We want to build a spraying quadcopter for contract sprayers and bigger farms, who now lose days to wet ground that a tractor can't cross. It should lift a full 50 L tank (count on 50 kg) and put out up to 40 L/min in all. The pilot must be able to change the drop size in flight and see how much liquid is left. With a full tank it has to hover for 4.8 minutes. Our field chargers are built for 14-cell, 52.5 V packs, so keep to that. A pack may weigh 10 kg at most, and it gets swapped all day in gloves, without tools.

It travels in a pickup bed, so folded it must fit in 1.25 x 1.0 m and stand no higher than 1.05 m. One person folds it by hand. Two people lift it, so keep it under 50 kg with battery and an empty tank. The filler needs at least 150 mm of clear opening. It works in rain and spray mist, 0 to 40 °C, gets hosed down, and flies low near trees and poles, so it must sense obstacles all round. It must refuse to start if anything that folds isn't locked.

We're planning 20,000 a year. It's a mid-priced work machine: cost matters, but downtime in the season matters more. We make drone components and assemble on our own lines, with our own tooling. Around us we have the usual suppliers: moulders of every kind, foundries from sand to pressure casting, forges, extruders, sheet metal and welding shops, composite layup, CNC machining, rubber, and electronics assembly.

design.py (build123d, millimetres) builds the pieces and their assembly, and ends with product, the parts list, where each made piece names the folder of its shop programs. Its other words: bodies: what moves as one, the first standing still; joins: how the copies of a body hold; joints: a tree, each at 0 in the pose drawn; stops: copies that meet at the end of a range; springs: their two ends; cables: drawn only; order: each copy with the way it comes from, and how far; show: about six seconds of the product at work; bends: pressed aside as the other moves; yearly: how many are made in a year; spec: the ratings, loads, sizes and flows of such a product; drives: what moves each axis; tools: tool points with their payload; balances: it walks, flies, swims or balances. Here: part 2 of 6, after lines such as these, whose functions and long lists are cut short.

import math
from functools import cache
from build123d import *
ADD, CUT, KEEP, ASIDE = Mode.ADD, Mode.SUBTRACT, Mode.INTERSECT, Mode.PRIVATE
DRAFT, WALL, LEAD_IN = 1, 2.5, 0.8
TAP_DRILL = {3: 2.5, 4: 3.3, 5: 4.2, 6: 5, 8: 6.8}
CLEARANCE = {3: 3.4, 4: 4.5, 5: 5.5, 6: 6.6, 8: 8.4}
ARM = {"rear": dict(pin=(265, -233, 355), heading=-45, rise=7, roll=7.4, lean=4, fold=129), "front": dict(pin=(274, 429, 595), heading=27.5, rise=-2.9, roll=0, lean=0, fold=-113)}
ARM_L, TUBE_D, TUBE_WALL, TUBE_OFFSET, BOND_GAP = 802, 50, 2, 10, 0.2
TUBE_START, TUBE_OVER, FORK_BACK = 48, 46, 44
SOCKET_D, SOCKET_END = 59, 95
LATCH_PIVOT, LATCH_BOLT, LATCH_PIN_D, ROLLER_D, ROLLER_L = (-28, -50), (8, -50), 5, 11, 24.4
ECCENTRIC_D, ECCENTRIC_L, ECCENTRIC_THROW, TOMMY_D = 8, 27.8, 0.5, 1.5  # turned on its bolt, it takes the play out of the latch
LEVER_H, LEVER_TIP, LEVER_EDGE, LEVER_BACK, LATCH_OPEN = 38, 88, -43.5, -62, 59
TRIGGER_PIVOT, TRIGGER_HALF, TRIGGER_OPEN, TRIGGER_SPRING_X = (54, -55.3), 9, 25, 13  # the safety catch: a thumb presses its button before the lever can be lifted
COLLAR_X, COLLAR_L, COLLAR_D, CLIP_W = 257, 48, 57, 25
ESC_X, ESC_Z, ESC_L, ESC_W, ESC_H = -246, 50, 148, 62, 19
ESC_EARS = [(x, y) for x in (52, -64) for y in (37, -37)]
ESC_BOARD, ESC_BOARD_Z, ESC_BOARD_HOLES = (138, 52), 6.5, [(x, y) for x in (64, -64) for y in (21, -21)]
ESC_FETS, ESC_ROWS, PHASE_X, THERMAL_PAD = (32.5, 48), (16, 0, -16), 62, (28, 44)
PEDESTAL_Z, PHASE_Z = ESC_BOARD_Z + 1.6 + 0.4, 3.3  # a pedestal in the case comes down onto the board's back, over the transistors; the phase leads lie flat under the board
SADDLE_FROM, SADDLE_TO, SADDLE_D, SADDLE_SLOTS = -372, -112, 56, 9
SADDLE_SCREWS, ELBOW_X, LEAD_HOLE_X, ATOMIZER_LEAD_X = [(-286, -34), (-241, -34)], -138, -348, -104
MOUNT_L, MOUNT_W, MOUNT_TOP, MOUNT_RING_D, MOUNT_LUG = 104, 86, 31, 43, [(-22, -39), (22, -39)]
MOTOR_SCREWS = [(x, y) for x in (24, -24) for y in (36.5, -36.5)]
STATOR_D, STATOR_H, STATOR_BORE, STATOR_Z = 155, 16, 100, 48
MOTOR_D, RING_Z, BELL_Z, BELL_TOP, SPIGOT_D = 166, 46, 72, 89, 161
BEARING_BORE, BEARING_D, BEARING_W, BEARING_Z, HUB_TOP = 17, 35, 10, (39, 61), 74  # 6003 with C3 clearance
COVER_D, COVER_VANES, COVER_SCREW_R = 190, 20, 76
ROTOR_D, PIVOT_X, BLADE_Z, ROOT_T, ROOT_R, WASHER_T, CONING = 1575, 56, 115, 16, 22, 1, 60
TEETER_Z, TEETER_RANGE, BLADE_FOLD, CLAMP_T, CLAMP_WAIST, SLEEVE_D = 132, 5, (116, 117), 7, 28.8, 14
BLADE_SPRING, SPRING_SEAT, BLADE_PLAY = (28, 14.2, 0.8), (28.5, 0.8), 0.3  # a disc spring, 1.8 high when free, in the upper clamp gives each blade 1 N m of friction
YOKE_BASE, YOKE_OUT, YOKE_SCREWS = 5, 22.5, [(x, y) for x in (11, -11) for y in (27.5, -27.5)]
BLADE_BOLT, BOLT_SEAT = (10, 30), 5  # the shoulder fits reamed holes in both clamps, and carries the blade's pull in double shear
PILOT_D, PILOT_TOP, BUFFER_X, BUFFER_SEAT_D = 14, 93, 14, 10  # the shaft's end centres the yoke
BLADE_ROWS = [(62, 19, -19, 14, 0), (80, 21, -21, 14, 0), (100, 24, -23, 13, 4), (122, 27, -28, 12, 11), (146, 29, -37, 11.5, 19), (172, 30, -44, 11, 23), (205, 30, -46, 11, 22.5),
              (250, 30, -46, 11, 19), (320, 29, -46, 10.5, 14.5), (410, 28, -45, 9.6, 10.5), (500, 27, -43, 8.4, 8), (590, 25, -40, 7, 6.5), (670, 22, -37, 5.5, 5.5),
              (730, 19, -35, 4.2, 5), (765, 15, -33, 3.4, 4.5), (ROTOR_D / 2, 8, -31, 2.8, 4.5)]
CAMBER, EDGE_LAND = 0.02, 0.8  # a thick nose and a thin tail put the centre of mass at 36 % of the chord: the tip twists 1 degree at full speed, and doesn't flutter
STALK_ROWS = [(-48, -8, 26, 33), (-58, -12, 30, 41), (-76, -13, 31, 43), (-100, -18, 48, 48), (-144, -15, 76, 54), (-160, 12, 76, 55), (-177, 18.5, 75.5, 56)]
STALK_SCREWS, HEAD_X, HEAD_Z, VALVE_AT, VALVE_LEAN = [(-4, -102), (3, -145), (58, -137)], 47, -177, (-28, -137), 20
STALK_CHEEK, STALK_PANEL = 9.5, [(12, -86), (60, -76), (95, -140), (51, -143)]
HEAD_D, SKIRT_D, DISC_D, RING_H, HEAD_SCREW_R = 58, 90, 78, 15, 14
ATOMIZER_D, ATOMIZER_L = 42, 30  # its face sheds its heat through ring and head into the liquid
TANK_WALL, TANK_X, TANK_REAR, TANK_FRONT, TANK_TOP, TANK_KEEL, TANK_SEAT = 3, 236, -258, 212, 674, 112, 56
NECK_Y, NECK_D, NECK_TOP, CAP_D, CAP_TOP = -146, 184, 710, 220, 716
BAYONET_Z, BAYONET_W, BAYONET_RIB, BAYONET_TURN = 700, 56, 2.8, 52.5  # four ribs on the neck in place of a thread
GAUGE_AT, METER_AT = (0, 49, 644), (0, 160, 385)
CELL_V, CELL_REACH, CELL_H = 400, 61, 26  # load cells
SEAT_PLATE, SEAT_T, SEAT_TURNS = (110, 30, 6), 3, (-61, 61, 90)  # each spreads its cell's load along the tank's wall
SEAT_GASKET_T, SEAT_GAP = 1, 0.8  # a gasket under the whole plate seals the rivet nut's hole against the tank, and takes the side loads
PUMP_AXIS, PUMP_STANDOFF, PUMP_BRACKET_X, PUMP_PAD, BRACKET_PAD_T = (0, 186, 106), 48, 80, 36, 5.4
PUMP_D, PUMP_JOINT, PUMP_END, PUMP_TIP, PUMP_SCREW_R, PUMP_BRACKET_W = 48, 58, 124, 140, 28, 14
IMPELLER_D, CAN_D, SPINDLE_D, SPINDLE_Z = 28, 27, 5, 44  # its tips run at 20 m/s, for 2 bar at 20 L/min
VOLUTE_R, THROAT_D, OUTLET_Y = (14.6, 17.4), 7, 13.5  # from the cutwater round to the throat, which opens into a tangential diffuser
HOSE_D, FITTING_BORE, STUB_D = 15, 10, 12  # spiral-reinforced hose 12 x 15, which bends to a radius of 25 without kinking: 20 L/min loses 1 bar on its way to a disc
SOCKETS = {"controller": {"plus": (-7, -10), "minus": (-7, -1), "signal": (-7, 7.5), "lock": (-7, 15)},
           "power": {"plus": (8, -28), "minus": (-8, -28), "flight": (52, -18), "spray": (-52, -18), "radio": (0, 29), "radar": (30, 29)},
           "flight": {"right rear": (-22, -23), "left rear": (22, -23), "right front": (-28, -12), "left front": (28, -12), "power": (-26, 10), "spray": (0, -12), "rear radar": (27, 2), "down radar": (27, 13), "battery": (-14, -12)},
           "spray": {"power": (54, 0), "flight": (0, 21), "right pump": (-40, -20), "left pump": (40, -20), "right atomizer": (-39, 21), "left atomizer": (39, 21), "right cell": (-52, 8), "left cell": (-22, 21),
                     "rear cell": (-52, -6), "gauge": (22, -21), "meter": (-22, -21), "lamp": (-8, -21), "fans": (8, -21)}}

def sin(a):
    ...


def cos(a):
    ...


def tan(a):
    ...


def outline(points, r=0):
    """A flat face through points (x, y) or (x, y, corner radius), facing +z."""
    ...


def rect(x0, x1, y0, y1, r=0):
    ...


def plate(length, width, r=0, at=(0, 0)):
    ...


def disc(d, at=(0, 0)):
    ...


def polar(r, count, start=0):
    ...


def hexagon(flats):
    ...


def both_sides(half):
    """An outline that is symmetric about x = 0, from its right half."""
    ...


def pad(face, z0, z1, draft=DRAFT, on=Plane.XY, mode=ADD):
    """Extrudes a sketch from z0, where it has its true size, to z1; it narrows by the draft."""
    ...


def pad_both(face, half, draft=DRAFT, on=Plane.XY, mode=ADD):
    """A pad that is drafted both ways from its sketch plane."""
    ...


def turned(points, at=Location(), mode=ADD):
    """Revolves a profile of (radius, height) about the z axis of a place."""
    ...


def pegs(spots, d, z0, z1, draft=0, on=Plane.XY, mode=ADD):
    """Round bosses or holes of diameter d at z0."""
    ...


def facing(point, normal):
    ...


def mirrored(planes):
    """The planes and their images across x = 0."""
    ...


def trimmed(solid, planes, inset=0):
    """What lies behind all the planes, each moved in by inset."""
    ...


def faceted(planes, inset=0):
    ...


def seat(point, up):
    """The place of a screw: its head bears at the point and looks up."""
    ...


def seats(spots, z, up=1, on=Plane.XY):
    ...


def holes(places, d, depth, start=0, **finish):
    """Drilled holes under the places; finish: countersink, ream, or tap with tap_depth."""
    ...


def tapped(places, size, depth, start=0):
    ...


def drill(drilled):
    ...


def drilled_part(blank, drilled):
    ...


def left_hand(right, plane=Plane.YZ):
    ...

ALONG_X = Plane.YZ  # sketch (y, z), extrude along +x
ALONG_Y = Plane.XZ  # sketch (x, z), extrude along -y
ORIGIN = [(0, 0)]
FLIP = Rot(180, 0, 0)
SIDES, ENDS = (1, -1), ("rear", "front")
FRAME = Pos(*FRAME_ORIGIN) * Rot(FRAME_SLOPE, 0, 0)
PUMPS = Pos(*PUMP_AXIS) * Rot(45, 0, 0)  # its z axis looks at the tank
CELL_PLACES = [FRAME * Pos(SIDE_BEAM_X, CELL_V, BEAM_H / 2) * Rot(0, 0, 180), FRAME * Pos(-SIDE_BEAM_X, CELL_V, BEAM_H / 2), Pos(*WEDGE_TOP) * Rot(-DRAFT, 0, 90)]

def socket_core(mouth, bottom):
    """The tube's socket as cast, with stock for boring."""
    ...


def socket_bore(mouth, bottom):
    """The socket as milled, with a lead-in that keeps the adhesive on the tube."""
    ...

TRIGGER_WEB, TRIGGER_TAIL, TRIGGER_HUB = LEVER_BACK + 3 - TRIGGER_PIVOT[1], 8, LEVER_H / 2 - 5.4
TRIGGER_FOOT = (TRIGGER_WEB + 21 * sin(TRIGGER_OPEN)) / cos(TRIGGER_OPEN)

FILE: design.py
TRIGGER_OUTLINE = [(-29, TRIGGER_WEB), (-26, TRIGGER_WEB), (-25.5, TRIGGER_WEB - 3, 1), (-9, TRIGGER_WEB - 3, 1), (-8, -3.3), (1.5, -3.3, 2), (4, -0.5, 2), (7.2, TRIGGER_TAIL, 1), (17.5, TRIGGER_TAIL),
                   (19, TRIGGER_FOOT), (21, TRIGGER_FOOT), (21, 11, 1), (7.6, 11.5, 1), (6.5, 14.6, 1), (4, 14.6, 1), (-1, 10.8), (-1, 10), (3.2, 10, 0.5), (2.6, 3.6, 1), (-2.5, 3.3, 2), (-9, -1.5, 2), (-29, -1.5, 1)]


def make_safety_catch():
    """About its pin: the button lies flush in the lever's window, the hook reaches 3.5 under the fork's barb, and the tail seats the spring."""
    with BuildPart() as trigger:
        pad_both(outline(TRIGGER_OUTLINE), TRIGGER_HALF, 0.5)
        pad_both(disc(6.2), TRIGGER_HUB, 0.5)
        pad_both(plate(3.4, 3, 0.5, (TRIGGER_SPRING_X, TRIGGER_TAIL - 0.5)), 1.5)
        for s in SIDES:
            pegs(ORIGIN, 3.1, 0, s * TRIGGER_HUB, -0.55, mode=CUT)
    return trigger.part


def bush(outer, inner, length):
    with BuildPart() as ring:
        turned([(inner / 2, 0), (outer / 2 - 0.3, 0), (outer / 2, 0.3), (outer / 2, length - 0.3), (outer / 2 - 0.3, length), (inner / 2, length)])
    return ring.part


ROLLER, ECCENTRIC_COLLAR, LEVER_SEAT = (ROLLER_D, ECCENTRIC_D + 0.1, ROLLER_L), (10, 3), LEVER_H / 2 - 0.05


def make_latch_roller():
    return bush(*ROLLER)


def eccentric_holes():
    """The bolt's hole, and two in the collar for a tommy bar."""
    across, high = ECCENTRIC_COLLAR
    return (holes(seats([(0, ECCENTRIC_THROW)], ECCENTRIC_L), 5.1, ECCENTRIC_L + 3)
            + holes([seat((across / 2, 0, high / 2), (1, 0, 0))], TOMMY_D, across + 2))


def make_latch_eccentric():
    r, (across, high) = ECCENTRIC_D / 2, ECCENTRIC_COLLAR
    with BuildPart() as eccentric:
        turned([(0, 0), (across / 2, 0), (across / 2, high), (r, high), (r, ECCENTRIC_L - 0.3), (r - 0.3, ECCENTRIC_L), (0, ECCENTRIC_L)])
        drill(eccentric_holes())
    return eccentric.part


def collar_moulding():
    """A slit ring about x, with its two ears toward -y."""
    with BuildPart() as collar:
        turned([(TUBE_D / 2, 0), (TUBE_D / 2 + 0.25, COLLAR_L / 2), (COLLAR_D / 2 - 0.3, COLLAR_L / 2), (COLLAR_D / 2, 0), (COLLAR_D / 2 - 0.3, -COLLAR_L / 2), (TUBE_D / 2 + 0.25, -COLLAR_L / 2)], ALONG_X.location)
        pad_both(rect(-38, -27, -5.5, 5.5, 1), 13, 0.6, ALONG_X)
        pad_both(rect(-42, -22, -1, 1), COLLAR_L / 2, -0.6, ALONG_X, CUT)
    return collar.part


COLLAR_SCREW = seats([(0, -33)], 5.5)


def collar_holes():
    return holes(COLLAR_SCREW, CLEARANCE[3], 13)


def make_stowage_collar():
    return drilled_part(collar_moulding(), collar_holes())


# ---------------------------------------------------------------- speed controller

SADDLE_TOP, LID_T, SADDLE_BOSS, SADDLE_SLIT = ESC_Z - 2.5, 2.5, 11, 0.6  # the slit lets the screws draw the halves onto the tube
ELBOW_Z, ELBOW_SLOT, ELBOW_NECK = -31, 26, (13, 3.5)  # a hexagon neck, across flats and long, keys the elbow between the halves


def saddle_openings():
    """For the tube, the controller's leads with their plug, and the hose elbow."""
    leads = pad(rect(ESC_X - 64, ESC_X + 10, ESC_Z - 10, ESC_Z), 0, 18, on=ALONG_Y, mode=ASIDE)
    return [turned([(0, SADDLE_FROM), (TUBE_D / 2, SADDLE_FROM), (TUBE_D / 2, SADDLE_TO), (0, SADDLE_TO)], ALONG_X.location, ASIDE), leads,
            pad(disc(16.2, (ELBOW_X, 0)), ELBOW_Z + ELBOW_NECK[1], -20, 0, mode=ASIDE) + pad(Pos(ELBOW_X, 0) * hexagon(ELBOW_NECK[0] + 0.1), ELBOW_Z - 1, -20, 0, mode=ASIDE)]


def saddle_moulding(threaded):
    """The half toward -y: sleeve, slotted housing, lead hood, clamp lug and two ears."""
    x0, x1, half = ESC_X - ESC_L / 2 - 2, ESC_X + ESC_L / 2, ESC_W / 2
    with BuildPart() as saddle:
        pegs(ORIGIN, SADDLE_D, SADDLE_FROM, SADDLE_TO, on=ALONG_X)
        pad(rect(x0, x1, -3, SADDLE_TOP, 3), 0, half, 0.6, ALONG_Y)
        pad(rect(SADDLE_FROM + 0.5, x0 + 3, 4, 37, 3), 0, 25, 0.6, ALONG_Y)
        pad(rect(-297, -230, -40, -26, 3), 0, 5, on=ALONG_Y)
        if threaded:
            pegs(SADDLE_SCREWS, 7.6, 4, SADDLE_BOSS, DRAFT, ALONG_Y)
        pegs([(ELBOW_X, 0)], 22, ELBOW_Z, -23)
        for x, _ in ESC_EARS[::2]:
            pad(rect(ESC_X + x - 3.5, ESC_X + x + 3.5, SADDLE_TOP - 11, SADDLE_TOP - 0.05, 1), half - 1, half + 10, 0.6, ALONG_Y)
        add(saddle_openings(), mode=CUT)
        pad(rect(x0 + WALL, x1 - WALL, 0, SADDLE_TOP - WALL, 1), 0, half - WALL, 0.6, ALONG_Y, CUT)
        pad(rect(SADDLE_FROM + 3, x0 + 6, 8, 34.5, 1), 0, 22.5, 0.6, ALONG_Y, CUT)
        for k in range(SADDLE_SLOTS):
            pad(plate(5.5, 28, 1.5, (-302 + 10.5 * k, 27)), half - 3, half + 1, 0, ALONG_Y, CUT)
        pegs(SADDLE_SCREWS, 2.7 if threaded else 3.8, 0, SADDLE_BOSS, -0.6, ALONG_Y, CUT)
        for x, _ in ESC_EARS[::2]:
            pad(plate(3, 6, 1, (ESC_X + x, SADDLE_TOP - 6)), half - 3, half + 2.5, 1, ALONG_Y, CUT)
        add(ear_pins(), mode=CUT)
        split(bisect_by=ALONG_Y.offset(SADDLE_SLIT / 2))
    return saddle.part


def ear_pins():
    return [pad(disc(3, (ESC_X + x, y)), SADDLE_TOP, SADDLE_TOP - 12, 0.6, mode=ASIDE) for x, y in ESC_EARS if y < 0]


def make_saddle_half_a():
    return saddle_moulding(False)


def make_saddle_half_b():
    return left_hand(saddle_moulding(True), Plane.XZ)


PHASE_Y, ESC_CEILING = (9, 0, -9), 12.5


def phase_notches():
    with BuildPart() as notches:
        for y in PHASE_Y:
            pad(outline([(y - 3.4, -1), (y + 3.4, -1), (y + 3.1, PHASE_Z + 3.3, 3), (y - 3.1, PHASE_Z + 3.3, 3)]), ESC_L / 2 - 4, ESC_L / 2 + 1, 0, ALONG_X)
    return notches.solids()


@cache
def controller_casting():
    """Finned case, open below; its origin is the middle of its rim."""
    with BuildPart() as case:
        pad(plate(ESC_L, ESC_W, 5), 0, ESC_CEILING + WALL, 2)
        pad(rect(-ESC_L / 2 + 3, -10, -28, 28, 4), ESC_CEILING + WALL, ESC_H + 3, 8)
        pad(rect(-56, -47, -27, 27, 2), ESC_H + 2, ESC_H + 5, 10)
        fin = pad(plate(2.2, 11.6), ESC_CEILING + WALL, ESC_H + 3, 2, mode=ASIDE)
        add([Pos(-5 + 4.6 * k, y, 0) * fin for k in range(15) for y in (-21, -7, 7, 21)])
        for x, y in ESC_EARS:
            pad(plate(10, 14, 4.5, (x, y * 35 / 37)), 0, 4, 2)
        pad(plate(ESC_L - 5, ESC_W - 5, 3), 0, ESC_CEILING, 2, mode=CUT)
        pad(rect(-ESC_L / 2 + 5.5, -12.5, -25.5, 25.5, 2), ESC_CEILING, ESC_H + 0.5, 8, mode=CUT)
        pegs(ESC_BOARD_HOLES[2:], 9, ESC_H + 1, ESC_BOARD_Z + 1.6, 3)
        pegs(ESC_BOARD_HOLES[:2], 8, ESC_CEILING + 0.5, ESC_BOARD_Z + 1.6, 3)
        pegs(ESC_BOARD_HOLES[:2], 7, ESC_CEILING + WALL, ESC_CEILING + 2 * WALL, 5)
        pad(plate(THERMAL_PAD[0] + 1, THERMAL_PAD[1] + 1, 2, (sum(ESC_FETS) / 2, 0)), ESC_CEILING, PEDESTAL_Z, 10)
        pegs(ESC_EARS, 4, 4, 0, 1.5, mode=CUT)
        add(phase_notches(), mode=CUT)
    return case.part


def controller_holes():
    return holes(seats(ESC_BOARD_HOLES, ESC_BOARD_Z + 1.6, -1), TAP_DRILL[3], 6.9, tap=3, tap_depth=5.4)


def make_controller_case():
    return drilled_part(controller_casting(), controller_holes())


def make_controller_lid():
    with BuildPart() as lid:
        pad(plate(ESC_L, ESC_W, 5), 0, -LID_T)
        for x, y in ESC_EARS:
            pad(plate(10, 14, 4.5, (x, y * 35 / 37)), 0, -LID_T)
        pegs(ESC_EARS, 3.8, -LID_T, 0, mode=CUT)
        pad(rect(-13, -1, -15, 19, 3), -LID_T, 0, 0, mode=CUT)
    return lid.part


def board(size, spots, leads=(), lead_d=4.4):
    with BuildPart() as pcb:
        pad(plate(*size, 3), 0, 1.6, 0)
        pegs(spots, 3.2, 0, 1.6, mode=CUT)
        if leads:
            pegs(leads, lead_d, 0, 1.6, mode=CUT)
    return pcb.part


def make_controller_board():
    """It hangs upside down in its case."""
    return board(ESC_BOARD, ESC_BOARD_HOLES, [(x, -y) for pole, (x, y) in SOCKETS["controller"].items() if pole in ("plus", "minus")])


# ---------------------------------------------------------------- motor

MOUNT_BOLT = [seat((0, -31, 0), (0, -1, 0))]


def mount_top(end):
    return Plane(Rot(0, ARM[end]["lean"], 0) * Pos(0, 0, MOUNT_TOP))

def mount_ring():
    """The groove round the mount's closed end."""
    r, face = MOUNT_RING_D / 2, MOUNT_L / 2
    return turned([(r - 3, face + 1), (r, face + 1), (r - 0.4, face - 2), (r - 2.6, face - 2)], ALONG_X.location, ASIDE)


@cache
def mount_casting(end):
    """A ribbed U round the tube's end, with a flange for the motor and a lug for a spray head."""
    top, half, r = mount_top(end), MOUNT_L / 2, SOCKET_D / 2
    with BuildPart() as mount:
        pad(outline([(r + 1, 40), (-r - 1, 40), (-r + 0.2, -r, r - 1), (r - 0.2, -r, r - 1)]), -half, half, 0, ALONG_X)
        pad(plate(MOUNT_L, 80), 40, -r, mode=KEEP)
        for x in (-half + 2.5, -12, 12, half - 16):
            add(pad(plate(4.6, 120, 0, (x, 0)), 40, -22, mode=ASIDE) & pad(outline(both_sides([(MOUNT_W / 2, 40), (MOUNT_W / 2 - 1, 18), (23, -18)])), -half, half, 0, ALONG_X, ASIDE))
        split(bisect_by=top, keep=Keep.BOTTOM)
        pad(plate(MOUNT_L + 4, MOUNT_W + 1, 10), 0, -4, 1.5, top)
        pad(plate(64, 10, 2), -r + 2, -45)
        add(trimmed(pad(outline([(-7, 40), (7, 40), (6, -7, 6), (-6, -7, 6)]), -40, 40, 0, ALONG_Y, ASIDE), [facing((0, s * 31, 0), (0, s, -tan(0.6))) for s in SIDES]))
        add(pad(plate(MOUNT_L - 14, 52, 4), 40, 8, 1.5, mode=ASIDE) - turned([(0, -half), (r - 1.5, -half), (r - 1.5, half), (0, half)], ALONG_X.location, ASIDE), mode=CUT)
        split(bisect_by=top, keep=Keep.BOTTOM)
        add([socket_core(-half - 3, TUBE_OVER + 0.5), mount_ring()], mode=CUT)
    return mount.part


def mount_holes(end):
    return (holes(seats(MOTOR_SCREWS, 0, on=mount_top(end)), CLEARANCE[5], 6) + holes(MOUNT_BOLT, CLEARANCE[5], 65)
            + holes([seat((x, -5, z), (0, -1, 0)) for x, z in MOUNT_LUG], CLEARANCE[4], 12))


def motor_mount(end):
    with BuildPart() as mount:
        add(mount_casting(end))
        add(socket_bore(-MOUNT_L / 2, TUBE_OVER + 0.5), mode=CUT)
        drill(mount_holes(end))
    return mount.part


def make_rear_motor_mount():
    return motor_mount("rear")


def make_front_motor_mount():
    return motor_mount("front")


BASE_RIM, DRUM_TOP, STOCK = RING_Z - 1.5, STATOR_Z + STATOR_H, 0.4
DRUM_SEAT, BELL_SEAT, BEARING_FLOOR = STATOR_BORE - 0.06, SPIGOT_D - 0.06, BEARING_Z[1] + BEARING_W  # the two seats leave a bond line


def lead_notch():
    return pad(outline([(-16, BASE_RIM + 1), (-14, MOUNT_TOP + 3), (14, MOUNT_TOP + 3), (16, BASE_RIM + 1)]), -MOTOR_D / 2 - 1, -70, 0, ALONG_X, ASIDE)


@cache
def base_casting():
    """A vented dish with the bearing hub and the stator's drum."""
    floor, drum, bore = MOUNT_TOP + 3, STATOR_BORE / 2, BEARING_D / 2 - STOCK
    with BuildPart() as base:
        turned([(bore, MOUNT_TOP), (74, MOUNT_TOP), (MOTOR_D / 2 - 0.1, BASE_RIM - 5), (MOTOR_D / 2, BASE_RIM), (MOTOR_D / 2 - 3, BASE_RIM), (MOTOR_D / 2 - 3.2, BASE_RIM - 4), (72.8, floor),
                (drum + 2.3, floor, 1), (drum + 2, STATOR_Z), (drum + STOCK + 0.3, STATOR_Z), (drum + STOCK, DRUM_TOP), (drum - 2.5, DRUM_TOP), (drum - 3.2, floor, 1),
                (22, floor, 1.5), (21, HUB_TOP), (14.2, HUB_TOP), (14, BEARING_FLOOR - STOCK), (bore - 0.6, BEARING_FLOOR - STOCK)])
        rib = pad(rect(20, drum - 1.5, -1.5, 1.5), floor, 56, mode=ASIDE)
        add([Rot(0, 0, 60 * k + 30) * rib for k in range(6)])
        pegs(MOTOR_SCREWS, 11.5, floor, 46, 1.5)
        vent = pad(outline([(58, -7.5), (79, -10.5), (79, 10.5), (58, 7.5)], 2), MOUNT_TOP, BASE_RIM - 3.5, 2, mode=ASIDE)
        add([Rot(0, 0, 22.5 * k) * vent for k in range(16)], mode=CUT)
        add(lead_notch(), mode=CUT)
        pegs(MOTOR_SCREWS, 3.9, MOUNT_TOP, MOUNT_TOP + 11, 2, mode=CUT)
    return base.part


def base_holes():
    return tapped(seats(MOTOR_SCREWS, MOUNT_TOP, -1), 5, 10.5)


BEARING_SEAT, JOURNAL_D, GROOVE_W = BEARING_D - 0.02, BEARING_BORE + 0.01, 1.6  # N7 and k5
BORE_GROOVES = [(37, BEARING_Z[0] - GROOVE_W), (36, 33.6)]  # for a DIN 472 circlip and the cover's barb: diameter, lower edge


def make_motor_base():
    with BuildPart() as base:
        add(base_casting())
        turned([(0, MOUNT_TOP), (BEARING_SEAT / 2 + 0.5, MOUNT_TOP), (BEARING_SEAT / 2, MOUNT_TOP + 0.5), (BEARING_SEAT / 2, BEARING_FLOOR), (0, BEARING_FLOOR)], mode=CUT)
        for across, z in BORE_GROOVES:
            pegs(ORIGIN, across, z, z + GROOVE_W, mode=CUT)
        turned([(DRUM_SEAT / 2, STATOR_Z), (60, STATOR_Z), (60, DRUM_TOP), (DRUM_SEAT / 2 - LEAD_IN, DRUM_TOP), (DRUM_SEAT / 2, DRUM_TOP - LEAD_IN)], mode=CUT)
        drill(base_holes())
    return base.part


SPACER = (BEARING_D - 0.1, BEARING_D - 4, BEARING_Z[1] - BEARING_Z[0] - BEARING_W)
INNER_SPACER = (21.5, BEARING_BORE + 0.2, SPACER[2])  # backs the upper inner ring while the shaft is pressed in, so that no force crosses the balls


def make_inner_spacer():
    return bush(*INNER_SPACER)


def make_bearing_spacer():
    return bush(*SPACER)


COVER_BARB_Z = BORE_GROOVES[1][1]


def make_bearing_cover():
    r, z, low = BEARING_D / 2 - 0.05, COVER_BARB_Z, MOUNT_TOP + 0.2
    with BuildPart() as cover:
        turned([(0, low), (r - 0.1, low), (r, z), (r + 0.45, z), (r + 0.4, z + 0.4), (r - 0.1, z + 1.5), (r - 0.3, z + 3.6), (r - 1.5, z + 3.6), (r - 1.6, low + 1.5, 0.6), (0, low + 1.5)])
    return cover.part


SHAFT_END, SHAFT_TOP, SHAFT_BORE, SHAFT_HEAD, CLIP_GROOVE = 35, BELL_TOP - 0.2, 9, (24, 3), (16.2, 1.1)  # DIN 471 groove
PILOT_SEAT = PILOT_D - 0.02


def make_motor_shaft():
    r, groove, neck = JOURNAL_D / 2, CLIP_GROOVE[0] / 2, BELL_TOP - SHAFT_HEAD[1]
    with BuildPart() as shaft:
        turned([(SHAFT_BORE / 2, SHAFT_END), (r - 0.5, SHAFT_END), (r, SHAFT_END + 0.5), (r, BEARING_Z[0] - CLIP_GROOVE[1]), (groove, BEARING_Z[0] - CLIP_GROOVE[1]), (groove, BEARING_Z[0]), (r, BEARING_Z[0]),
                (r, neck), (SHAFT_HEAD[0] / 2, neck), (SHAFT_HEAD[0] / 2, SHAFT_TOP),
                (PILOT_SEAT / 2, SHAFT_TOP), (PILOT_SEAT / 2, PILOT_TOP - 0.5), (PILOT_SEAT / 2 - 0.5, PILOT_TOP), (SHAFT_BORE / 2, PILOT_TOP)])
    return shaft.part


BELL_NOSE, SPIGOT_Z, BELL_FLANGE, BELL_BORE = BEARING_Z[1] + BEARING_W, BELL_Z - 4.5, BELL_Z + 2.5, BEARING_BORE - 0.04


@cache
def bell_casting():
    """Hub, eight spokes and a flanged rim."""
    spigot, neck = SPIGOT_D / 2 + STOCK, BELL_TOP - SHAFT_HEAD[1]
    with BuildPart() as bell:
        turned([(7.9, BELL_NOSE), (11, BELL_NOSE), (11.2, BELL_NOSE + 4.5), (13, BELL_NOSE + 5), (13.3, BELL_TOP - 6, 1), (31.5, BELL_TOP - 6, 1), (32, BELL_Z), (36, BELL_Z), (35.5, BELL_TOP),
                (12.5, BELL_TOP), (12.3, neck), (7.5, neck)])
        turned([(77.3, BELL_Z), (77.5, SPIGOT_Z), (spigot, SPIGOT_Z), (spigot + 0.1, BELL_Z), (COVER_D / 2, BELL_Z), (COVER_D / 2 - 0.1, BELL_FLANGE), (77.4, BELL_FLANGE)])
        spoke = pad(rect(33, 79, -3, 3), BELL_Z, BELL_Z + 6.5, 2, mode=ASIDE)
        add([Rot(0, 0, 45 * k) * spoke for k in range(8)])
        pegs(polar(COVER_SCREW_R, 4, 45), 8, BELL_Z, BELL_Z + 8, 2)
        pegs(YOKE_SCREWS, 10.5, BELL_TOP - 5, BELL_TOP - 12, 2)
        pegs(YOKE_SCREWS, 3.9, BELL_TOP, BELL_TOP - 9, 2, mode=CUT)
    return bell.part


def bell_holes():
    lead_in = holes(seats(ORIGIN, BELL_TOP - SHAFT_HEAD[1]), round(BELL_BORE) - 1, 2, countersink=round(BELL_BORE) + 1)
    return lead_in + tapped(seats(YOKE_SCREWS, BELL_TOP), 5, 14) + tapped(seats(polar(COVER_SCREW_R, 4, 45), BELL_Z + 8), 3, 10)


def make_motor_bell():
    with BuildPart() as bell:
        add(bell_casting())
        pegs(ORIGIN, BELL_BORE, BELL_NOSE, BELL_TOP, mode=CUT)
        turned([(BELL_SEAT / 2, SPIGOT_Z + LEAD_IN), (BELL_SEAT / 2 - LEAD_IN, SPIGOT_Z), (90, SPIGOT_Z), (90, BELL_Z), (BELL_SEAT / 2, BELL_Z)], mode=CUT)
        drill(bell_holes())
    return bell.part


COVER_SCREW_Z = BELL_Z + 10


def make_fan_cover():
    rim, spots = BELL_TOP - 5, polar(COVER_SCREW_R, 4, 45)
    with BuildPart() as cover:
        vane = pad(rect(81, COVER_D / 2 - 0.2, -1, 1), BELL_TOP, BELL_FLANGE, mode=ASIDE)
        add([Rot(0, 0, 360 / COVER_VANES * k) * vane for k in range(COVER_VANES)])
        pegs(spots, 10, BELL_TOP, BELL_Z + 8, DRAFT)
        turned([(37, BELL_TOP - 2), (37, BELL_TOP + 1), (COVER_D / 2 - 0.1, BELL_TOP + 1), (COVER_D / 2, rim - 2), (66, BELL_TOP - 3.5)])
        turned([(30, BELL_TOP), (37, BELL_TOP), (66, BELL_TOP - 1.5), (COVER_D / 2, rim), (COVER_D, rim), (COVER_D, BELL_TOP + 2), (30, BELL_TOP + 2)], mode=CUT)
        pegs(spots, 6.2, BELL_TOP, COVER_SCREW_Z, DRAFT, mode=CUT)
        pegs(spots, CLEARANCE[3], BELL_Z, BELL_TOP, mode=CUT)
    return cover.part


# ---------------------------------------------------------------- rotor head and blades

YOKE_L, YOKE_IN, YOKE_TOP, YOKE_BEVEL = 40, CLAMP_WAIST / 2 + 1.1, TEETER_Z + 10, (15 * tan(30), 15)
CLAMP_LOW, CLAMP_HIGH = BLADE_Z - ROOT_T / 2 - WASHER_T, BLADE_Z + ROOT_T / 2 + WASHER_T + BLADE_PLAY
YOKE_FLOOR = TEETER_Z - (TEETER_Z - CLAMP_LOW + CLAMP_T) / cos(TEETER_RANGE) - YOKE_L / 2 * tan(TEETER_RANGE)  # its ends stop the lower clamp, once the buffers are squeezed
YOKE_STOCK, YOKE_FILLET, BUFFER_SPOTS = 0.5, 1, [(BUFFER_X, 0), (-BUFFER_X, 0)]
YOKE_SECTION = [(33, BELL_TOP, 1), (33, BELL_TOP + YOKE_BASE, 1), (YOKE_OUT, BELL_TOP + YOKE_BASE, 0.6), (YOKE_OUT, YOKE_TOP, 1), (YOKE_IN + 1, YOKE_TOP), (YOKE_IN - YOKE_STOCK, YOKE_TOP - 3),
                (YOKE_IN - YOKE_STOCK, YOKE_FLOOR + YOKE_STOCK, 1.5)]
PIVOTS = [(PIVOT_X, 0), (-PIVOT_X, 0)]
FORGE_DRAFT, FORGE_STOCK, WAIST_HALF, WAIST_R = 3, 0.8, 24, 5


def yoke_holes():
    pilot = holes(seats(ORIGIN, BELL_TOP, -1), PILOT_D - 0.3, YOKE_FLOOR - BELL_TOP + 2, ream=PILOT_D, countersink=PILOT_D + 1)
    return pilot + holes(seats(YOKE_SCREWS, BELL_TOP, -1), CLEARANCE[5], YOKE_BASE + 0.5) + holes([seat((0, -YOKE_OUT, TEETER_Z), (0, -1, 0))], 7.8, 2 * YOKE_OUT + 3, ream=8.03)


def make_hub_yoke():
    with BuildPart() as yoke:
        pad(outline(both_sides(YOKE_SECTION)), -YOKE_L / 2, YOKE_L / 2, 0, ALONG_X)
        for s in SIDES:
            pad(outline([(s * YOKE_L / 2, YOKE_TOP - YOKE_BEVEL[1]), (s * YOKE_L / 2, YOKE_TOP), (s * (YOKE_L / 2 - YOKE_BEVEL[0]), YOKE_TOP)]), -YOKE_OUT, YOKE_OUT, 0, ALONG_Y, CUT)
        pad(rect(-YOKE_IN, YOKE_IN, YOKE_FLOOR, YOKE_TOP + 5, YOKE_FILLET), -YOKE_L, YOKE_L, 0, ALONG_X, CUT)
        pegs(BUFFER_SPOTS, BUFFER_SEAT_D, BELL_TOP + YOKE_BASE, YOKE_FLOOR + 1, mode=CUT)
        drill(yoke_holes())
    return yoke.part


def clamp_plan(waist):
    end = PIVOT_X + ROOT_R + 1.5
    return outline(both_sides([(23, waist / 2, 4), (36, ROOT_R + 1.5, 8), (end, ROOT_R + 1.5, ROOT_R + 1.4), (end, -ROOT_R - 1.5, ROOT_R + 1.4), (36, -ROOT_R - 1.5, 8), (23, -waist / 2, 4)]))


@cache
def clamp_forging(upper):
    """Its inner face lies at z = 0 once the stock is milled off, and the ribbed side looks up."""
    waist = CLAMP_WAIST + 2.6 if upper else CLAMP_WAIST
    with BuildPart() as clamp:
        pad(clamp_plan(waist), -FORGE_STOCK, CLAMP_T, FORGE_DRAFT)
        for s in SIDES:
            pad(disc(38, (s * PIVOT_X, 0)), CLAMP_T, BOLT_SEAT, 25, mode=CUT)
        if upper:
            pegs(PIVOTS, 20, BOLT_SEAT, CLAMP_T, 15)
            boss = pad(plate(70, waist - 0.8), CLAMP_T, CLAMP_T + 10, FORGE_DRAFT, mode=ASIDE)
            add(boss & pad(outline(both_sides([(30, CLAMP_T), (9, CLAMP_T + 10, 8)])), -20, 20, 0, ALONG_Y, ASIDE))
    return clamp.part


def clamp_holes(upper):
    pivots = holes(seats(PIVOTS, 0, -1), BLADE_BOLT[0] - 0.3, CLAMP_T + 2, ream=BLADE_BOLT[0])
    return pivots + holes([seat((0, -CLAMP_WAIST / 2, TEETER_Z - CLAMP_HIGH), (0, -1, 0))], 9.7, CLAMP_WAIST + 3, ream=10) * upper


def blade_clamp(upper):
    with BuildPart() as clamp:
        add(clamp_forging(upper))
        split(bisect_by=Plane.XY)
        for s in SIDES * upper:
            pad(rect(-WAIST_HALF, WAIST_HALF, s * CLAMP_WAIST / 2, s * (CLAMP_WAIST / 2 + 12), WAIST_R), 0, 20, 0, mode=CUT)
            pegs([(s * PIVOT_X, 0)], SPRING_SEAT[0], 0, SPRING_SEAT[1], mode=CUT)
        drill(clamp_holes(upper))
    return clamp.part


def make_upper_clamp():
    return blade_clamp(True)


def make_lower_clamp():
    return blade_clamp(False)


SLEEVE = (SLEEVE_D, BLADE_BOLT[0] + 0.1, round(CLAMP_HIGH + SPRING_SEAT[1] - CLAMP_LOW, 1))  # the bolt clamps the sleeve, and leaves the blade to its spring
WASHER = (2 * ROOT_R - 1, SLEEVE_D + 0.2)


def make_blade_sleeve():
    return bush(*SLEEVE)


def make_blade_washer():
    with BuildPart() as washer:
        pad(disc(WASHER[0]) - disc(WASHER[1]), 0, WASHER_T, 0)
    return washer.part


def blade_point(row, f, skin=0):
    """At the share f of the chord, on the mean line or on the upper (1) or lower (-1) skin: a cambered aerofoil with a narrow land at each edge; the shank is a rounded bar."""
    r, lead, trail, thick, pitch = row
    y, shank, land = lead + (trail - lead) * f, max(0, min(1, (150 - r) / 70)), EDGE_LAND / 2
    mean = CONING * max(r - 80, 0) / (ROTOR_D / 2 - 80) + (y - lead / 2) * tan(pitch) + 4 * CAMBER * (lead - trail) * f * (1 - f) * (1 - shank)
    half = skin and land + (thick / 2 - land) * (3.5 * math.sqrt(f) * (1 - f) ** 2 * (1 - shank) + math.sqrt(1 - abs(2 * f - 1) ** 3) * shank)
    return r - PIVOT_X, y, mean + skin * half


def blade_section(row, point=blade_point):
    skins = [[point(row, f, s) for f in (0, 0.015, 0.06, 0.16, 0.3, 0.5, 0.7, 0.84, 0.94, 0.985, 1)] for s in SIDES]
    upper, lower = (Edge.make_spline(points, parameters=list(range(11))) for points in skins)
    return Face(Wire([upper, Edge.make_line(skins[0][-1], skins[1][-1]), lower, Edge.make_line(skins[1][0], skins[0][0])]))


# A blade is too thick for one shot: its skin is moulded over a spar of the same nylon
SPAR_ROWS, SPAR_SHARE, SPAR_SKIN, SPAR_EYE_R, SPAR_EYE_T = BLADE_ROWS[:13], 0.38, 2.1, ROOT_R - 3, 6


def spar_point(row, f, skin=0):
    """At the share f of the spar's width: it fills the thick part of the section."""
    r, _, _, thick, _ = row
    x, y, mean = blade_point(row, 0.06 + f * (0.54 + 0.34 * max(0, min(1, (170 - r) / 90))))
    half = min(SPAR_SHARE * thick, thick - 2 * SPAR_SKIN) / 2
    return x, y, mean + skin * half * (0.45 + 0.55 * math.sqrt(1 - abs(2 * f - 1) ** 3))


@cache
def blade_solid():
    with BuildPart() as blade:
        loft([blade_section(row) for row in BLADE_ROWS])
        pad_both(disc(2 * ROOT_R), ROOT_T / 2)
        pegs(ORIGIN, SLEEVE_D + 0.2, -ROOT_T, ROOT_T, mode=CUT)
    return blade.part


@cache
def make_anticlockwise_spar():
    with BuildPart() as spar:
        loft([blade_section(row, spar_point) for row in SPAR_ROWS], ruled=True)
        pad_both(disc(2 * SPAR_EYE_R), SPAR_EYE_T / 2)
        pegs(ORIGIN, SLEEVE_D + 0.2, -ROOT_T, ROOT_T, mode=CUT)
    return spar.part


def make_clockwise_spar():
    return left_hand(make_anticlockwise_spar(), Plane.XZ)


def spar_insert():
    """The spar as it comes from its mould, with the stub of its gate."""
    with BuildPart() as spar:
        add(make_anticlockwise_spar())
        pad(rect(-SPAR_EYE_R - 0.2, 1 - SPAR_EYE_R, -1.5, 1.5), -0.2, SPAR_EYE_T / 2, 0)
    return spar.part


@cache
def make_anticlockwise_blade():
    """With its spar it is solid from eye to tip; at full speed 7.7 kN pull on the eye's 480 mm2."""
    with BuildPart() as blade:
        add(blade_solid())
        add(spar_insert(), mode=CUT)
    return blade.part


def make_clockwise_blade():
    return left_hand(make_anticlockwise_blade(), Plane.XZ)


# ---------------------------------------------------------------- atomizer

VALVE = Pos(VALVE_AT[0], 0, VALVE_AT[1]) * Rot(0, -VALVE_LEAN, 0)
HEAD_TOP, HEAD_LIP, DISC_Z, INLET_Z = HEAD_Z - RING_H, -236, -240.5, -204
HEAD_SCREWS, INLET_TILT, DISC_SEAT = polar(HEAD_SCREW_R, 3), 35, DISC_Z + 5.5
VALVE_NECK = (14, 35, 37.2)  # a rib in each half keys the valve by a hexagon neck: across flats, from, to


def stalk_body(inset):
    body = loft([Pos(0, 0, z) * rect(x0 + inset * 1.15, x1 - inset * 1.15, inset - w / 2, w / 2 - inset, w / 2 - inset - 2) for z, x0, x1, w in STALK_ROWS], ruled=True, mode=ASIDE)
    return trimmed(body, [facing((0, 0, STALK_ROWS[0][0]), (0, -tan(0.6), 1)), facing((0, 0, HEAD_Z), (0, -tan(0.6), -1))], inset * 0.9)


def stalk_openings():
    """For the mount's lug, the motor, the valve and the lead."""
    return [pad(rect(-35, 35, -45.5, -30), 0, 5.1, on=ALONG_Y, mode=ASIDE), pad(disc(ATOMIZER_D + 0.2, (HEAD_X, 0)), HEAD_Z - 1, HEAD_Z + 4, 0, mode=ASIDE),
            pad(disc(20), 0, 24, 0, Plane(VALVE * ALONG_X.location), ASIDE), pad(disc(5.5, (0, -88)), -22, -6, 0, ALONG_X, ASIDE)]


def stalk_moulding(threaded):
    """The half toward -y."""
    with BuildPart() as stalk:
        add(stalk_body(0))
        add(stalk_body(-1.5) & pad(outline(STALK_PANEL, 3), 0, 30, on=ALONG_Y, mode=ASIDE))
        pad(rect(-33, 33, -50, -32, 1.2), 0, STALK_CHEEK, 0.6, ALONG_Y)
        turned([(26, HEAD_Z + 2.8), (31, HEAD_Z + 3.3), (31, HEAD_Z + 5.7), (26, HEAD_Z + 6.2)], Pos(HEAD_X, 0, 0))
        add(stalk_body(WALL), mode=CUT)
        for x, z in STALK_SCREWS:
            add(stalk_body(0.5) & turned([(0, 0), (3.2 if threaded else 5, 0), (3.8 if threaded else 5.6, 30), (0, 30)], Pos(x, 0, z) * ALONG_Y.location, ASIDE))
        add(stalk_body(0.5) & pad(rect(*VALVE_NECK[1:], -12, 12), 0, 30, -0.6, Plane(VALVE * ALONG_Y.location), ASIDE))
        pad(Rot(0, 0, 90) * hexagon(VALVE_NECK[0] + 0.1), VALVE_NECK[1] - 1, VALVE_NECK[2] + 1, 0, Plane(VALVE * ALONG_X.location), CUT)
        add(stalk_openings(), mode=CUT)
        pegs(MOUNT_LUG, CLEARANCE[4], 0, STALK_CHEEK + 1, on=ALONG_Y, mode=CUT)
        pegs(STALK_SCREWS, 2.4 if threaded else 3.2, 0, 19, 0.6, ALONG_Y, CUT)
        if not threaded:
            pegs(STALK_SCREWS, 7, 30, 3, DRAFT, ALONG_Y, CUT)
        split(bisect_by=ALONG_Y)
    return stalk.part


def make_stalk_half_a():
    return stalk_moulding(False)


def make_stalk_half_b():
    return left_hand(stalk_moulding(True), Plane.XZ)


def make_head_ring():
    with BuildPart() as ring:
        turned([(4, HEAD_Z), (26.5, HEAD_Z, 1), (27, HEAD_TOP + 3), (30, HEAD_TOP + 2.5), (30.1, HEAD_TOP), (24.9, HEAD_TOP), (24.4, HEAD_Z - 2.2, 0.8), (4, HEAD_Z - 2.2)])
        pad(rect(29.9, 31, -5, 5), HEAD_TOP, HEAD_TOP + 3, 0, mode=CUT)  # a flat for the gate
        pegs(HEAD_SCREWS, 7.5, HEAD_Z - 2, HEAD_TOP, DRAFT)
        pegs(HEAD_SCREWS, CLEARANCE[3], HEAD_TOP, HEAD_Z, -0.6, mode=CUT)
    return ring.part


def head_moulding():
    """Liquid chamber, shaft tube and ribbed skirt."""
    r, waist = HEAD_D / 2, -220
    with BuildPart() as head:
        turned([(4, HEAD_TOP), (r - 0.3, HEAD_TOP, 1.5), (r + 0.2, waist), (r + 7, waist - 2, 3), (SKIRT_D / 2 - 0.1, HEAD_LIP + 3), (SKIRT_D / 2, HEAD_LIP), (SKIRT_D / 2 - 2.4, HEAD_LIP), (SKIRT_D / 2 - 2.5, HEAD_LIP + 2.2),
                (r + 5.5, waist - 4.2, 1.5), (r - 2.3, waist - 2, 1.5), (r - 2.8, HEAD_TOP - WALL, 0.8), (6.6, HEAD_TOP - WALL, 0.8), (6.2, -216), (4.4, -216)])
        rib = pad(rect(r + 8, r + 12.5, -0.8, 0.8), waist - 10, waist - 3.5, 3, mode=ASIDE) - turned([(0, waist - 3), (r + 5.5, waist - 3), (SKIRT_D / 2 - 1, HEAD_LIP + 2.5), (0, HEAD_LIP)], mode=ASIDE)
        add([Rot(0, 0, 15 * k) * rib for k in range(24)])
        pegs(HEAD_SCREWS, CLEARANCE[3], HEAD_TOP - WALL, HEAD_TOP, mode=CUT)
    return head.part


HEAD_INLET = seat((-HEAD_D / 2, 0, INLET_Z), (-cos(INLET_TILT), 0, sin(INLET_TILT)))


def head_holes():
    return holes([HEAD_INLET], STUB_D, 14, -5)


def make_spray_head():
    return drilled_part(head_moulding(), head_holes())


def make_spray_disc():
    with BuildPart() as wheel:
        turned([(0, DISC_Z), (15, DISC_Z, 0.5), (15.1, DISC_Z - 5), (17, DISC_Z - 5), (17.1, DISC_Z, 0.5), (DISC_D / 2, DISC_Z), (DISC_D / 2 - 0.1, DISC_Z + 2.2), (5.2, DISC_Z + 2.2, 1), (4.9, DISC_Z + 14), (0, DISC_Z + 14)])
        vane = pad(rect(29, DISC_D / 2 - 1, -0.7, 0.7), DISC_Z + 2, DISC_Z + 5, mode=ASIDE)
        add([Rot(0, 0, 15 * k) * vane for k in range(24)])
        add(flatted_shaft(DISC_Z + 7.5, DISC_Z + 14), mode=CUT)
        pegs(ORIGIN, 6.6, DISC_Z, DISC_SEAT, 2, mode=CUT)
        pegs(ORIGIN, 3.2, DISC_Z, DISC_Z + 7.5, mode=CUT)
    return wheel.part


def flatted_shaft(z0, z1):
    """5 mm with a flat."""
    return pad(disc(5), z0, z1, 0, mode=ASIDE) & pad(rect(-3, 2, -3, 3), z0, z1, 0, mode=ASIDE)


# ---------------------------------------------------------------- tank and pumps

def smooth(planes, r, inset):
    """A symmetric block with round edges, or the room inside it."""
    block = faceted(mirrored(planes), inset)
    return block.fillet(r - inset, block.edges())


def blended(solid, r):
    """Rounds the creases that a union or a cut has left."""
    beside = {}
    for face in solid.faces():
        for edge in face.edges():
            beside.setdefault(edge, []).append(face)
    creases = [e for e, faces in beside.items() if len(faces) == 2 and faces[0].normal_at(e @ 0.5).dot(faces[1].normal_at(e @ 0.5)) < cos(12)]
    return solid.solid().fillet(r, creases).solid()


TANK_FOOT = PUMPS * Pos(0, 0, PUMP_STANDOFF) * FLIP
TANK_CORNER = facing((TANK_X, -152, 0), (106, -96, 0))
TANK_BODY = [facing((0, NECK_Y, TANK_TOP), (0, 0, 1)), facing((TANK_X, -152, 0), (1, tan(DRAFT), 0)), facing((TANK_X, -152, 598), (1, 0, 1)), TANK_CORNER,
             Plane(FRAME * Pos(0, 0, TANK_SEAT) * FLIP), facing((0, TANK_FRONT, 0), (0, 1, 0)), facing((0, TANK_REAR, 0), (0, -1, 0)), facing((232, 62, 0), (150, 86, 0)),
             facing((0, TANK_REAR, 634), (0, -1, 1)), facing((0, 171, TANK_TOP - 3), (0, 6, 5)), facing((0, TANK_REAR, 478), (0, -1, -0.9)),
             facing((0, -141, 447), (0, 0, -1))]  # level under its rear end
TANK_BELLY = [Plane(FRAME).offset(TANK_SEAT + 62), facing((177, -140, 0), (1, 0, 0)), facing((177, -140, 412), (130, 0, -68)), facing((174, 40, 0), (130, 72, 0)), facing((0, 160, 0), (0, 1, 0)),
              facing((0, -150, 440), (0, -1, -0.3)), facing((0, -126, 360), (0, -0.66, -1))]
TANK_SUMP = [Plane(FRAME).offset(TANK_SEAT + 40), facing((111, 0, 0), (1, tan(DRAFT), 0)), facing((0, 190, 0), (0, 1, 0)), facing((0, 4, 268), (0, -1, -0.42)), Plane(TANK_FOOT),
             facing((0, 70, TANK_KEEL), (0, 0, -1)), facing((34, 70, TANK_KEEL), (0.37, 0, -1))]
TANK_GRIP = [facing((0, TANK_REAR + 7, 480), (0, -1, -0.06)), Plane(CELL_PLACES[2] * Pos(0, 0, CELL_H) * FLIP), facing((80, -250, 431), (1, -0.3, -0.35)), facing((0, 0, 540), (0, 0, 1)), facing((0, -110, 0), (0, 1, 0))]
GAUGE_HOLLOW = [facing(GAUGE_AT, (0, -tan(DRAFT), -1)), facing((0, -2, GAUGE_AT[2]), (0, -1, -0.6)), facing((60, 0, GAUGE_AT[2]), (1, -0.03, -0.6)), facing((0, 0, 720), (0, 0, 1)), facing((0, 300, 0), (0, 1, 0))]
GAUGE_RAMP = [facing((0, 84, GAUGE_AT[2]), (0, -0.36, -1)), facing((26, 100, GAUGE_AT[2]), (1, -0.16, -0.5)), facing((0, 20, 0), (0, -1, 0)), facing((0, 0, 720), (0, 0, 1)), facing((0, 260, 0), (0, 1, 0))]
HOSE_CHANNEL = [facing(METER_AT, (0, -1, 0)), facing((34, METER_AT[1], 0), (1, -0.3, 0)), facing((0, METER_AT[1], 490), (0, -0.6, 1)), facing((0, METER_AT[1], 232), (0, -0.9, -1)), facing((0, 230, 0), (0, 1, 0))]
SUMP_FLUTE = [facing((0, 18, 268), (0, 1, 0.42)), facing((64, 18, 268), (-1, 0.8, 0.25)), facing((0, 42, 211), (0, 1, 0.8)), facing((0, -60, 0), (0, -1, 0)), facing((160, 0, 0), (1, 0, 0)), facing((0, 0, 60), (0, 0, -1))]
KEEL_SLOT = [facing((0, 66, 126), (0, 1, 0.42)), facing((18, 66, 126), (1, 0.7, 0.3)), facing((11, 66, 126), (-1, 0.7, 0.3)), facing((0, 65, 129), (0, 0.5, 1)), facing((0, 59, 126), (0, -1, -0.42)), facing((0, 0, 100), (0, 0, -1))]  # blind
PANEL_EDGES = [((203, -188, 0), (1, 1.1, 0)), ((168, -227, 0), (-1, -1.1, 0)), ((185, -208, 586), (0.32, 0.35, 1)), ((185, -208, 493), (-0.12, -0.13, -1))]

@cache
def tank_skin(inset=0):
    """The tank's outer shape, or the room inside it."""
    def hollow(planes, r):
        block = faceted(planes, -inset)
        block = block.fillet(r + inset, block.edges())
        return [block, block.mirror(Plane.YZ)]

    out = TANK_CORNER.z_dir
    panel = [facing(TANK_CORNER.origin - out * 6, -out), TANK_CORNER.offset(30), *[facing(Vector(p) - out * 6, Vector(n).normalized() - out * 1.2) for p, n in PANEL_EDGES]]
    lower = blended(smooth(TANK_SUMP, 16, inset) - hollow(SUMP_FLUTE, 8), 8 - inset)
    lower = blended(lower - hollow(KEEL_SLOT, 2), 3.5 - inset)
    lower = blended(smooth(TANK_BELLY, 20, inset) + lower, 30 + inset)
    lower = blended(lower - smooth(HOSE_CHANNEL, 7, -inset), 9 - inset)
    upper = blended(smooth(TANK_BODY, 20, inset) + smooth(TANK_GRIP, 10, inset), 3 + inset)
    upper = blended(upper - hollow(panel, 6), 8 - inset)
    upper = blended(upper - smooth(GAUGE_HOLLOW, 20, -inset), 9 - inset)
    upper = blended(upper - smooth(GAUGE_RAMP, 8, -inset), 8 - inset)
    r = NECK_D / 2 - inset
    neck = turned([(0, 620), (r, 620), (r, NECK_TOP + 30), (0, NECK_TOP + 30)], Pos(0, NECK_Y, 0) * Rot(0, 0, 90), ASIDE)
    tank = (blended(upper + lower, 2 + inset) + neck).solid()
    tank = tank.fillet(2 + inset, [e for e in tank.edges() if all(abs(math.dist((p.X, p.Y), (0, NECK_Y)) - r) < 0.01 and 620 < p.Z < TANK_TOP + 2 for p in (e @ 0, e @ 0.5, e @ 1))]).solid()
    ring = turned([(r - 1, BAYONET_Z), (r + BAYONET_RIB, BAYONET_Z, 0.6), (r + BAYONET_RIB, BAYONET_Z + 2.6, 1), (r - 1, BAYONET_Z + 3.2)], Rot(0, 0, 45), ASIDE)
    rib = ring & pad(rect(0, NECK_D, -BAYONET_W / 2, BAYONET_W / 2), 690, NECK_TOP, 0, mode=ASIDE)
    return tank if inset else (tank + [Pos(0, NECK_Y, 0) * Rot(0, 0, 90 * k) * rib for k in range(4)]).solid()


GAUGE, GAUGE_SCREWS = Pos(*GAUGE_AT) * Rot(-DRAFT, 0, 0), [(24, 0), (-24, 0)]
TANK_SEATS = [cell * Pos(CELL_REACH, 0, CELL_H) * Rot(0, 0, turn) * FLIP for cell, turn in zip(CELL_PLACES, SEAT_TURNS)]
TANK_INSERTS = (seats([(x, PUMP_PAD) for x in (PUMP_BRACKET_X, -PUMP_BRACKET_X)], PUMP_STANDOFF, -1, Plane(PUMPS))
                + [seat(Vector(METER_AT) + Vector(0, 0, z), (0, 1, 0)) for z in (38, -38)] + seats(GAUGE_SCREWS, 0, on=Plane(GAUGE)))


def tank_holes():
    return holes(TANK_SEATS + TANK_INSERTS, 9, 6) + holes([GAUGE], 22, 6) + holes([TANK_FOOT], 25, 6)


def make_tank():
    with BuildPart() as tank:
        add(tank_skin())
        add(tank_skin(TANK_WALL), mode=CUT)
        split(bisect_by=Plane.XY.offset(NECK_TOP), keep=Keep.BOTTOM)
        drill(tank_holes())
    return tank.part


def make_seat_plate():
    with BuildPart() as seat_plate:
        pad(plate(*SEAT_PLATE) - disc(9), 0, SEAT_T, 0)
    return seat_plate.part


def make_seat_gasket():
    with BuildPart() as gasket:
        pad(plate(*SEAT_PLATE) - disc(9), 0, SEAT_GASKET_T, 0)
    return gasket.part


CAP_H, CAP_SIDES, VENT_D, VENT_Z, LOCK_RING_Z, LOCK_RING_R = 27, 16, 36, CAP_TOP - 8, BAYONET_Z - 4, NECK_D / 2 + BAYONET_RIB + 0.8


def make_filler_cap():
    low = CAP_TOP - CAP_H
    with BuildPart() as cap:
        pad(outline(polar(CAP_D / 2 - 1, CAP_SIDES), 20), low, CAP_TOP - 2, 1.5)
        rib = pad(outline([(CAP_D / 2 - 5, -9), (CAP_D / 2 - 0.6, -7.5), (CAP_D / 2 + 0.6, 0, 20), (CAP_D / 2 - 0.6, 7.5), (CAP_D / 2 - 5, 9)]), low, CAP_TOP - 3, 3, mode=ASIDE)
        add([Rot(0, 0, 360 / CAP_SIDES * k) * rib for k in range(CAP_SIDES)])
        turned([(0, CAP_TOP - 2), (CAP_D / 2 - 4, CAP_TOP - 2), (CAP_D / 2 - 7, CAP_TOP), (0, CAP_TOP)])
        turned([(0, low), (CAP_D / 2 - 4.4, low), (CAP_D / 2 - 5.2, CAP_TOP - 4), (CAP_D / 2 - 7.5, CAP_TOP - WALL), (0, CAP_TOP - WALL)], mode=CUT)
        turned([(VENT_D / 2, CAP_TOP), (VENT_D / 2, VENT_Z), (VENT_D / 2 + 2, VENT_Z), (VENT_D / 2 + 2.2, CAP_TOP)])
        pegs(ORIGIN, VENT_D, VENT_Z, CAP_TOP, mode=CUT)
        turned([(LOCK_RING_R + 2.6, CAP_TOP - WALL), (LOCK_RING_R + 2.7, CAP_TOP - WALL - 2), (LOCK_RING_R + 3.7, CAP_TOP - WALL - 2), (LOCK_RING_R + 3.9, CAP_TOP - WALL)])  # centres the lock ring for welding
        for turn in (0, 90, 180):
            pad(plate(2.5, 24, 1, (38, 0)), CAP_TOP, CAP_TOP - 1, 0, Plane(Rot(0, 0, turn)), CUT)
    return cap.part


def make_lock_ring():
    """Welded into the cap. Each lug has a ramp that draws the gasket down, and a stop"""
    neck, low, roof, half = NECK_D / 2, LOCK_RING_Z, CAP_TOP - WALL, BAYONET_W / 2
    r, flank = LOCK_RING_R, [(-half, low), (half + 3, low), (half + 3, BAYONET_Z + 2.9), (half + 0.05, BAYONET_Z + 2.9), (half + 0.05, BAYONET_Z), (16 - half, BAYONET_Z), (-half, BAYONET_Z - 2)]
    with BuildPart() as ring:
        turned([(r, low), (r + 2.6, low), (r + 2.4, roof), (r + 0.2, roof)], Rot(0, 0, 45))
        lug = pad(outline(flank), 80, 100, 0, ALONG_X, ASIDE) & turned([(neck + 0.6, low), (r + 1, low), (r + 1, roof), (neck + 0.9, roof)], Rot(0, 0, 45), ASIDE)
        add([Rot(0, 0, 90 * k) * lug for k in range(4)])
    return ring.part


def make_vent_flap():
    with BuildPart() as flap:
        pegs(ORIGIN, 64, CAP_TOP, CAP_TOP + 3, 5)
        pad(outline([(-27, -14), (-13, -53, 11), (13, -53, 11), (27, -14)]), CAP_TOP, CAP_TOP + 3, 5)
        pad(rect(-5, 5, 25, 70, 4), CAP_TOP, CAP_TOP + 3, 5)
        turned([(VENT_D / 2 - 2.2, CAP_TOP), (VENT_D / 2 - 2, VENT_Z - 3), (VENT_D / 2 - 0.4, VENT_Z - 3), (VENT_D / 2 + 0.6, VENT_Z - 0.6), (VENT_D / 2 + 0.6, VENT_Z), (VENT_D / 2, VENT_Z), (VENT_D / 2, CAP_TOP)])
        pegs(ORIGIN, 6, CAP_TOP, CAP_TOP + 3, mode=CUT)
    return flap.part


MANIFOLD_L, SPIGOT_OD, STRAINER_Z = 80, 22, -25
SEAL_LEAD_IN, SEAL_LEAD_ANGLE = 1.2, 20  # eases the inlet's O-ring into each pump's socket, as ISO 3601-2


def manifold_core(side):
    r, mouth = SPIGOT_OD / 2, MANIFOLD_L / 2
    gland = r + 1.55
    return turned([(0, 0), (r - 1, 0), (r - 0.4, 24), (r, 24), (r + 0.15, mouth - 2.8), (gland, mouth - 2.8), (gland, mouth - SEAL_LEAD_IN, 0.5),
                   (gland + SEAL_LEAD_IN * tan(SEAL_LEAD_ANGLE), mouth), (0, mouth)], Rot(0, side * 90, 0), ASIDE)


def branch_core():
    return turned([(0, STRAINER_Z), (11.1, STRAINER_Z), (10.8, 0), (10.3, PUMP_STANDOFF - 8), (9.1, PUMP_STANDOFF - 5), (8.9, PUMP_STANDOFF + 7), (0, PUMP_STANDOFF + 7)], mode=ASIDE)


def manifold_moulding():
    """A cross: the tank's outlet, the strainer opposite it, and a socket for each pump."""
    with BuildPart() as manifold:
        for side in SIDES:
            turned([(0, 0), (14, 0), (14, 24), (17, 27), (17, MANIFOLD_L / 2), (0, MANIFOLD_L / 2)], Rot(0, side * 90, 0))
        turned([(0, STRAINER_Z), (15, STRAINER_Z), (15.5, 0), (14.7, PUMP_STANDOFF - 2), (11.5, PUMP_STANDOFF - 2), (11.2, PUMP_STANDOFF + 7), (0, PUMP_STANDOFF + 7)])
        add([branch_core(), *[manifold_core(side) for side in SIDES]], mode=CUT)
    return manifold.part


def manifold_holes():
    return holes(seats(ORIGIN, STRAINER_Z, -1), 22.5, 14, tap=24, tap_depth=11, pitch=1.5)


def make_manifold():
    return drilled_part(manifold_moulding(), manifold_holes())


EAR_TURN, CUP_END, OUTLET = 75, 100, seat((27.1, OUTLET_Y, 49), (1, 0, 0))
PUMP_SCREWS = polar(PUMP_SCREW_R, 4, EAR_TURN)


def pump_flange(z0, z1):
    pegs(ORIGIN, PUMP_D, z0, z1, DRAFT)
    for k in range(4):
        pad(rect(18, PUMP_SCREW_R + 4, -4, 4, 3.5), z0, z1, on=Plane(Rot(0, 0, EAR_TURN + 90 * k)))


def outlet_core():
    """Throat, diffuser and the nipple's socket."""
    return turned([(0, -25), (THROAT_D / 2, -25), (FITTING_BORE / 2, -7), (STUB_D / 2 - 0.05, -7), (STUB_D / 2 + 0.08, 0.5), (0, 0.5)], OUTLET, ASIDE)


def volute(grow):
    """A spiral that widens clockwise from the cutwater to the throat."""
    small, large = VOLUTE_R
    spiral = [Vector(small + grow + (large - small) * k / 12, 0).rotate(Axis.Z, 45 - 26 * k) for k in range(13)]
    return Wire([Edge.make_spline(spiral), Edge.make_tangent_arc(spiral[-1], (1, 0.05), spiral[0])])


def make_pump_casing():
    front = MANIFOLD_L / 2
    with BuildPart() as casing:
        turned([(0, 26), (SPIGOT_OD / 2 - 0.3, 26), (SPIGOT_OD / 2 - 0.05, front), (19.5, front, 1.5), (20, PUMP_JOINT), (0, PUMP_JOINT)])
        pump_flange(PUMP_JOINT, PUMP_JOINT - 4)
        pegs(PUMP_SCREWS, 6.6, PUMP_JOINT - 4, PUMP_JOINT - 12, DRAFT)
        pad(outline([(0, 8), (18, OUTLET_Y - 8.4), (27.2, OUTLET_Y - 8.4, 1), (27.2, OUTLET_Y + 8.4, 1), (18, OUTLET_Y + 8.4), (0, 19.4)]), PUMP_JOINT, front + 0.6)
        turned([(0, 26), (8.7, 26), (8.5, front), (8.6, front + WALL), (0, front + WALL)], mode=CUT)
        loft([Pos(0, 0, z) * Face(volute(grow)) for z, grow in ((front + WALL, 0), (PUMP_JOINT, 0.3))], ruled=True, mode=CUT)
        pad(plate(19, 2), front, front + WALL)  # a bar across the inlet backs the spindle's head
        pegs(ORIGIN, 5, front, SPINDLE_Z - 0.4, DRAFT)
        turned([(18.8, PUMP_JOINT), (18.8, PUMP_JOINT - 1.55), (21.5, PUMP_JOINT - 1.55), (21.5, PUMP_JOINT)], mode=CUT)
        pegs(PUMP_SCREWS, 2.2, PUMP_JOINT, PUMP_JOINT - 12, -0.6, mode=CUT)
        add(outlet_core(), mode=CUT)
    return casing.part


def make_pump_cup():
    with BuildPart() as cup:
        pump_flange(PUMP_JOINT, PUMP_JOINT + 3)
        turned([(0, PUMP_JOINT), (CAN_D / 2, PUMP_JOINT), (CAN_D / 2 - 0.4, CUP_END - 4, 1), (4.6, CUP_END - 4), (4.4, CUP_END + 4), (0, CUP_END + 4)])
        turned([(0, PUMP_JOINT), (CAN_D / 2 - 1.5, PUMP_JOINT), (CAN_D / 2 - 1.9, CUP_END - 6, 0.5), (SPINDLE_D / 2 - 0.03, CUP_END - 6), (SPINDLE_D / 2 - 0.03, CUP_END + 2), (0, CUP_END + 2)], mode=CUT)
        pegs(PUMP_SCREWS, 3.2, PUMP_JOINT, PUMP_JOINT + 3, mode=CUT)
    return cup.part
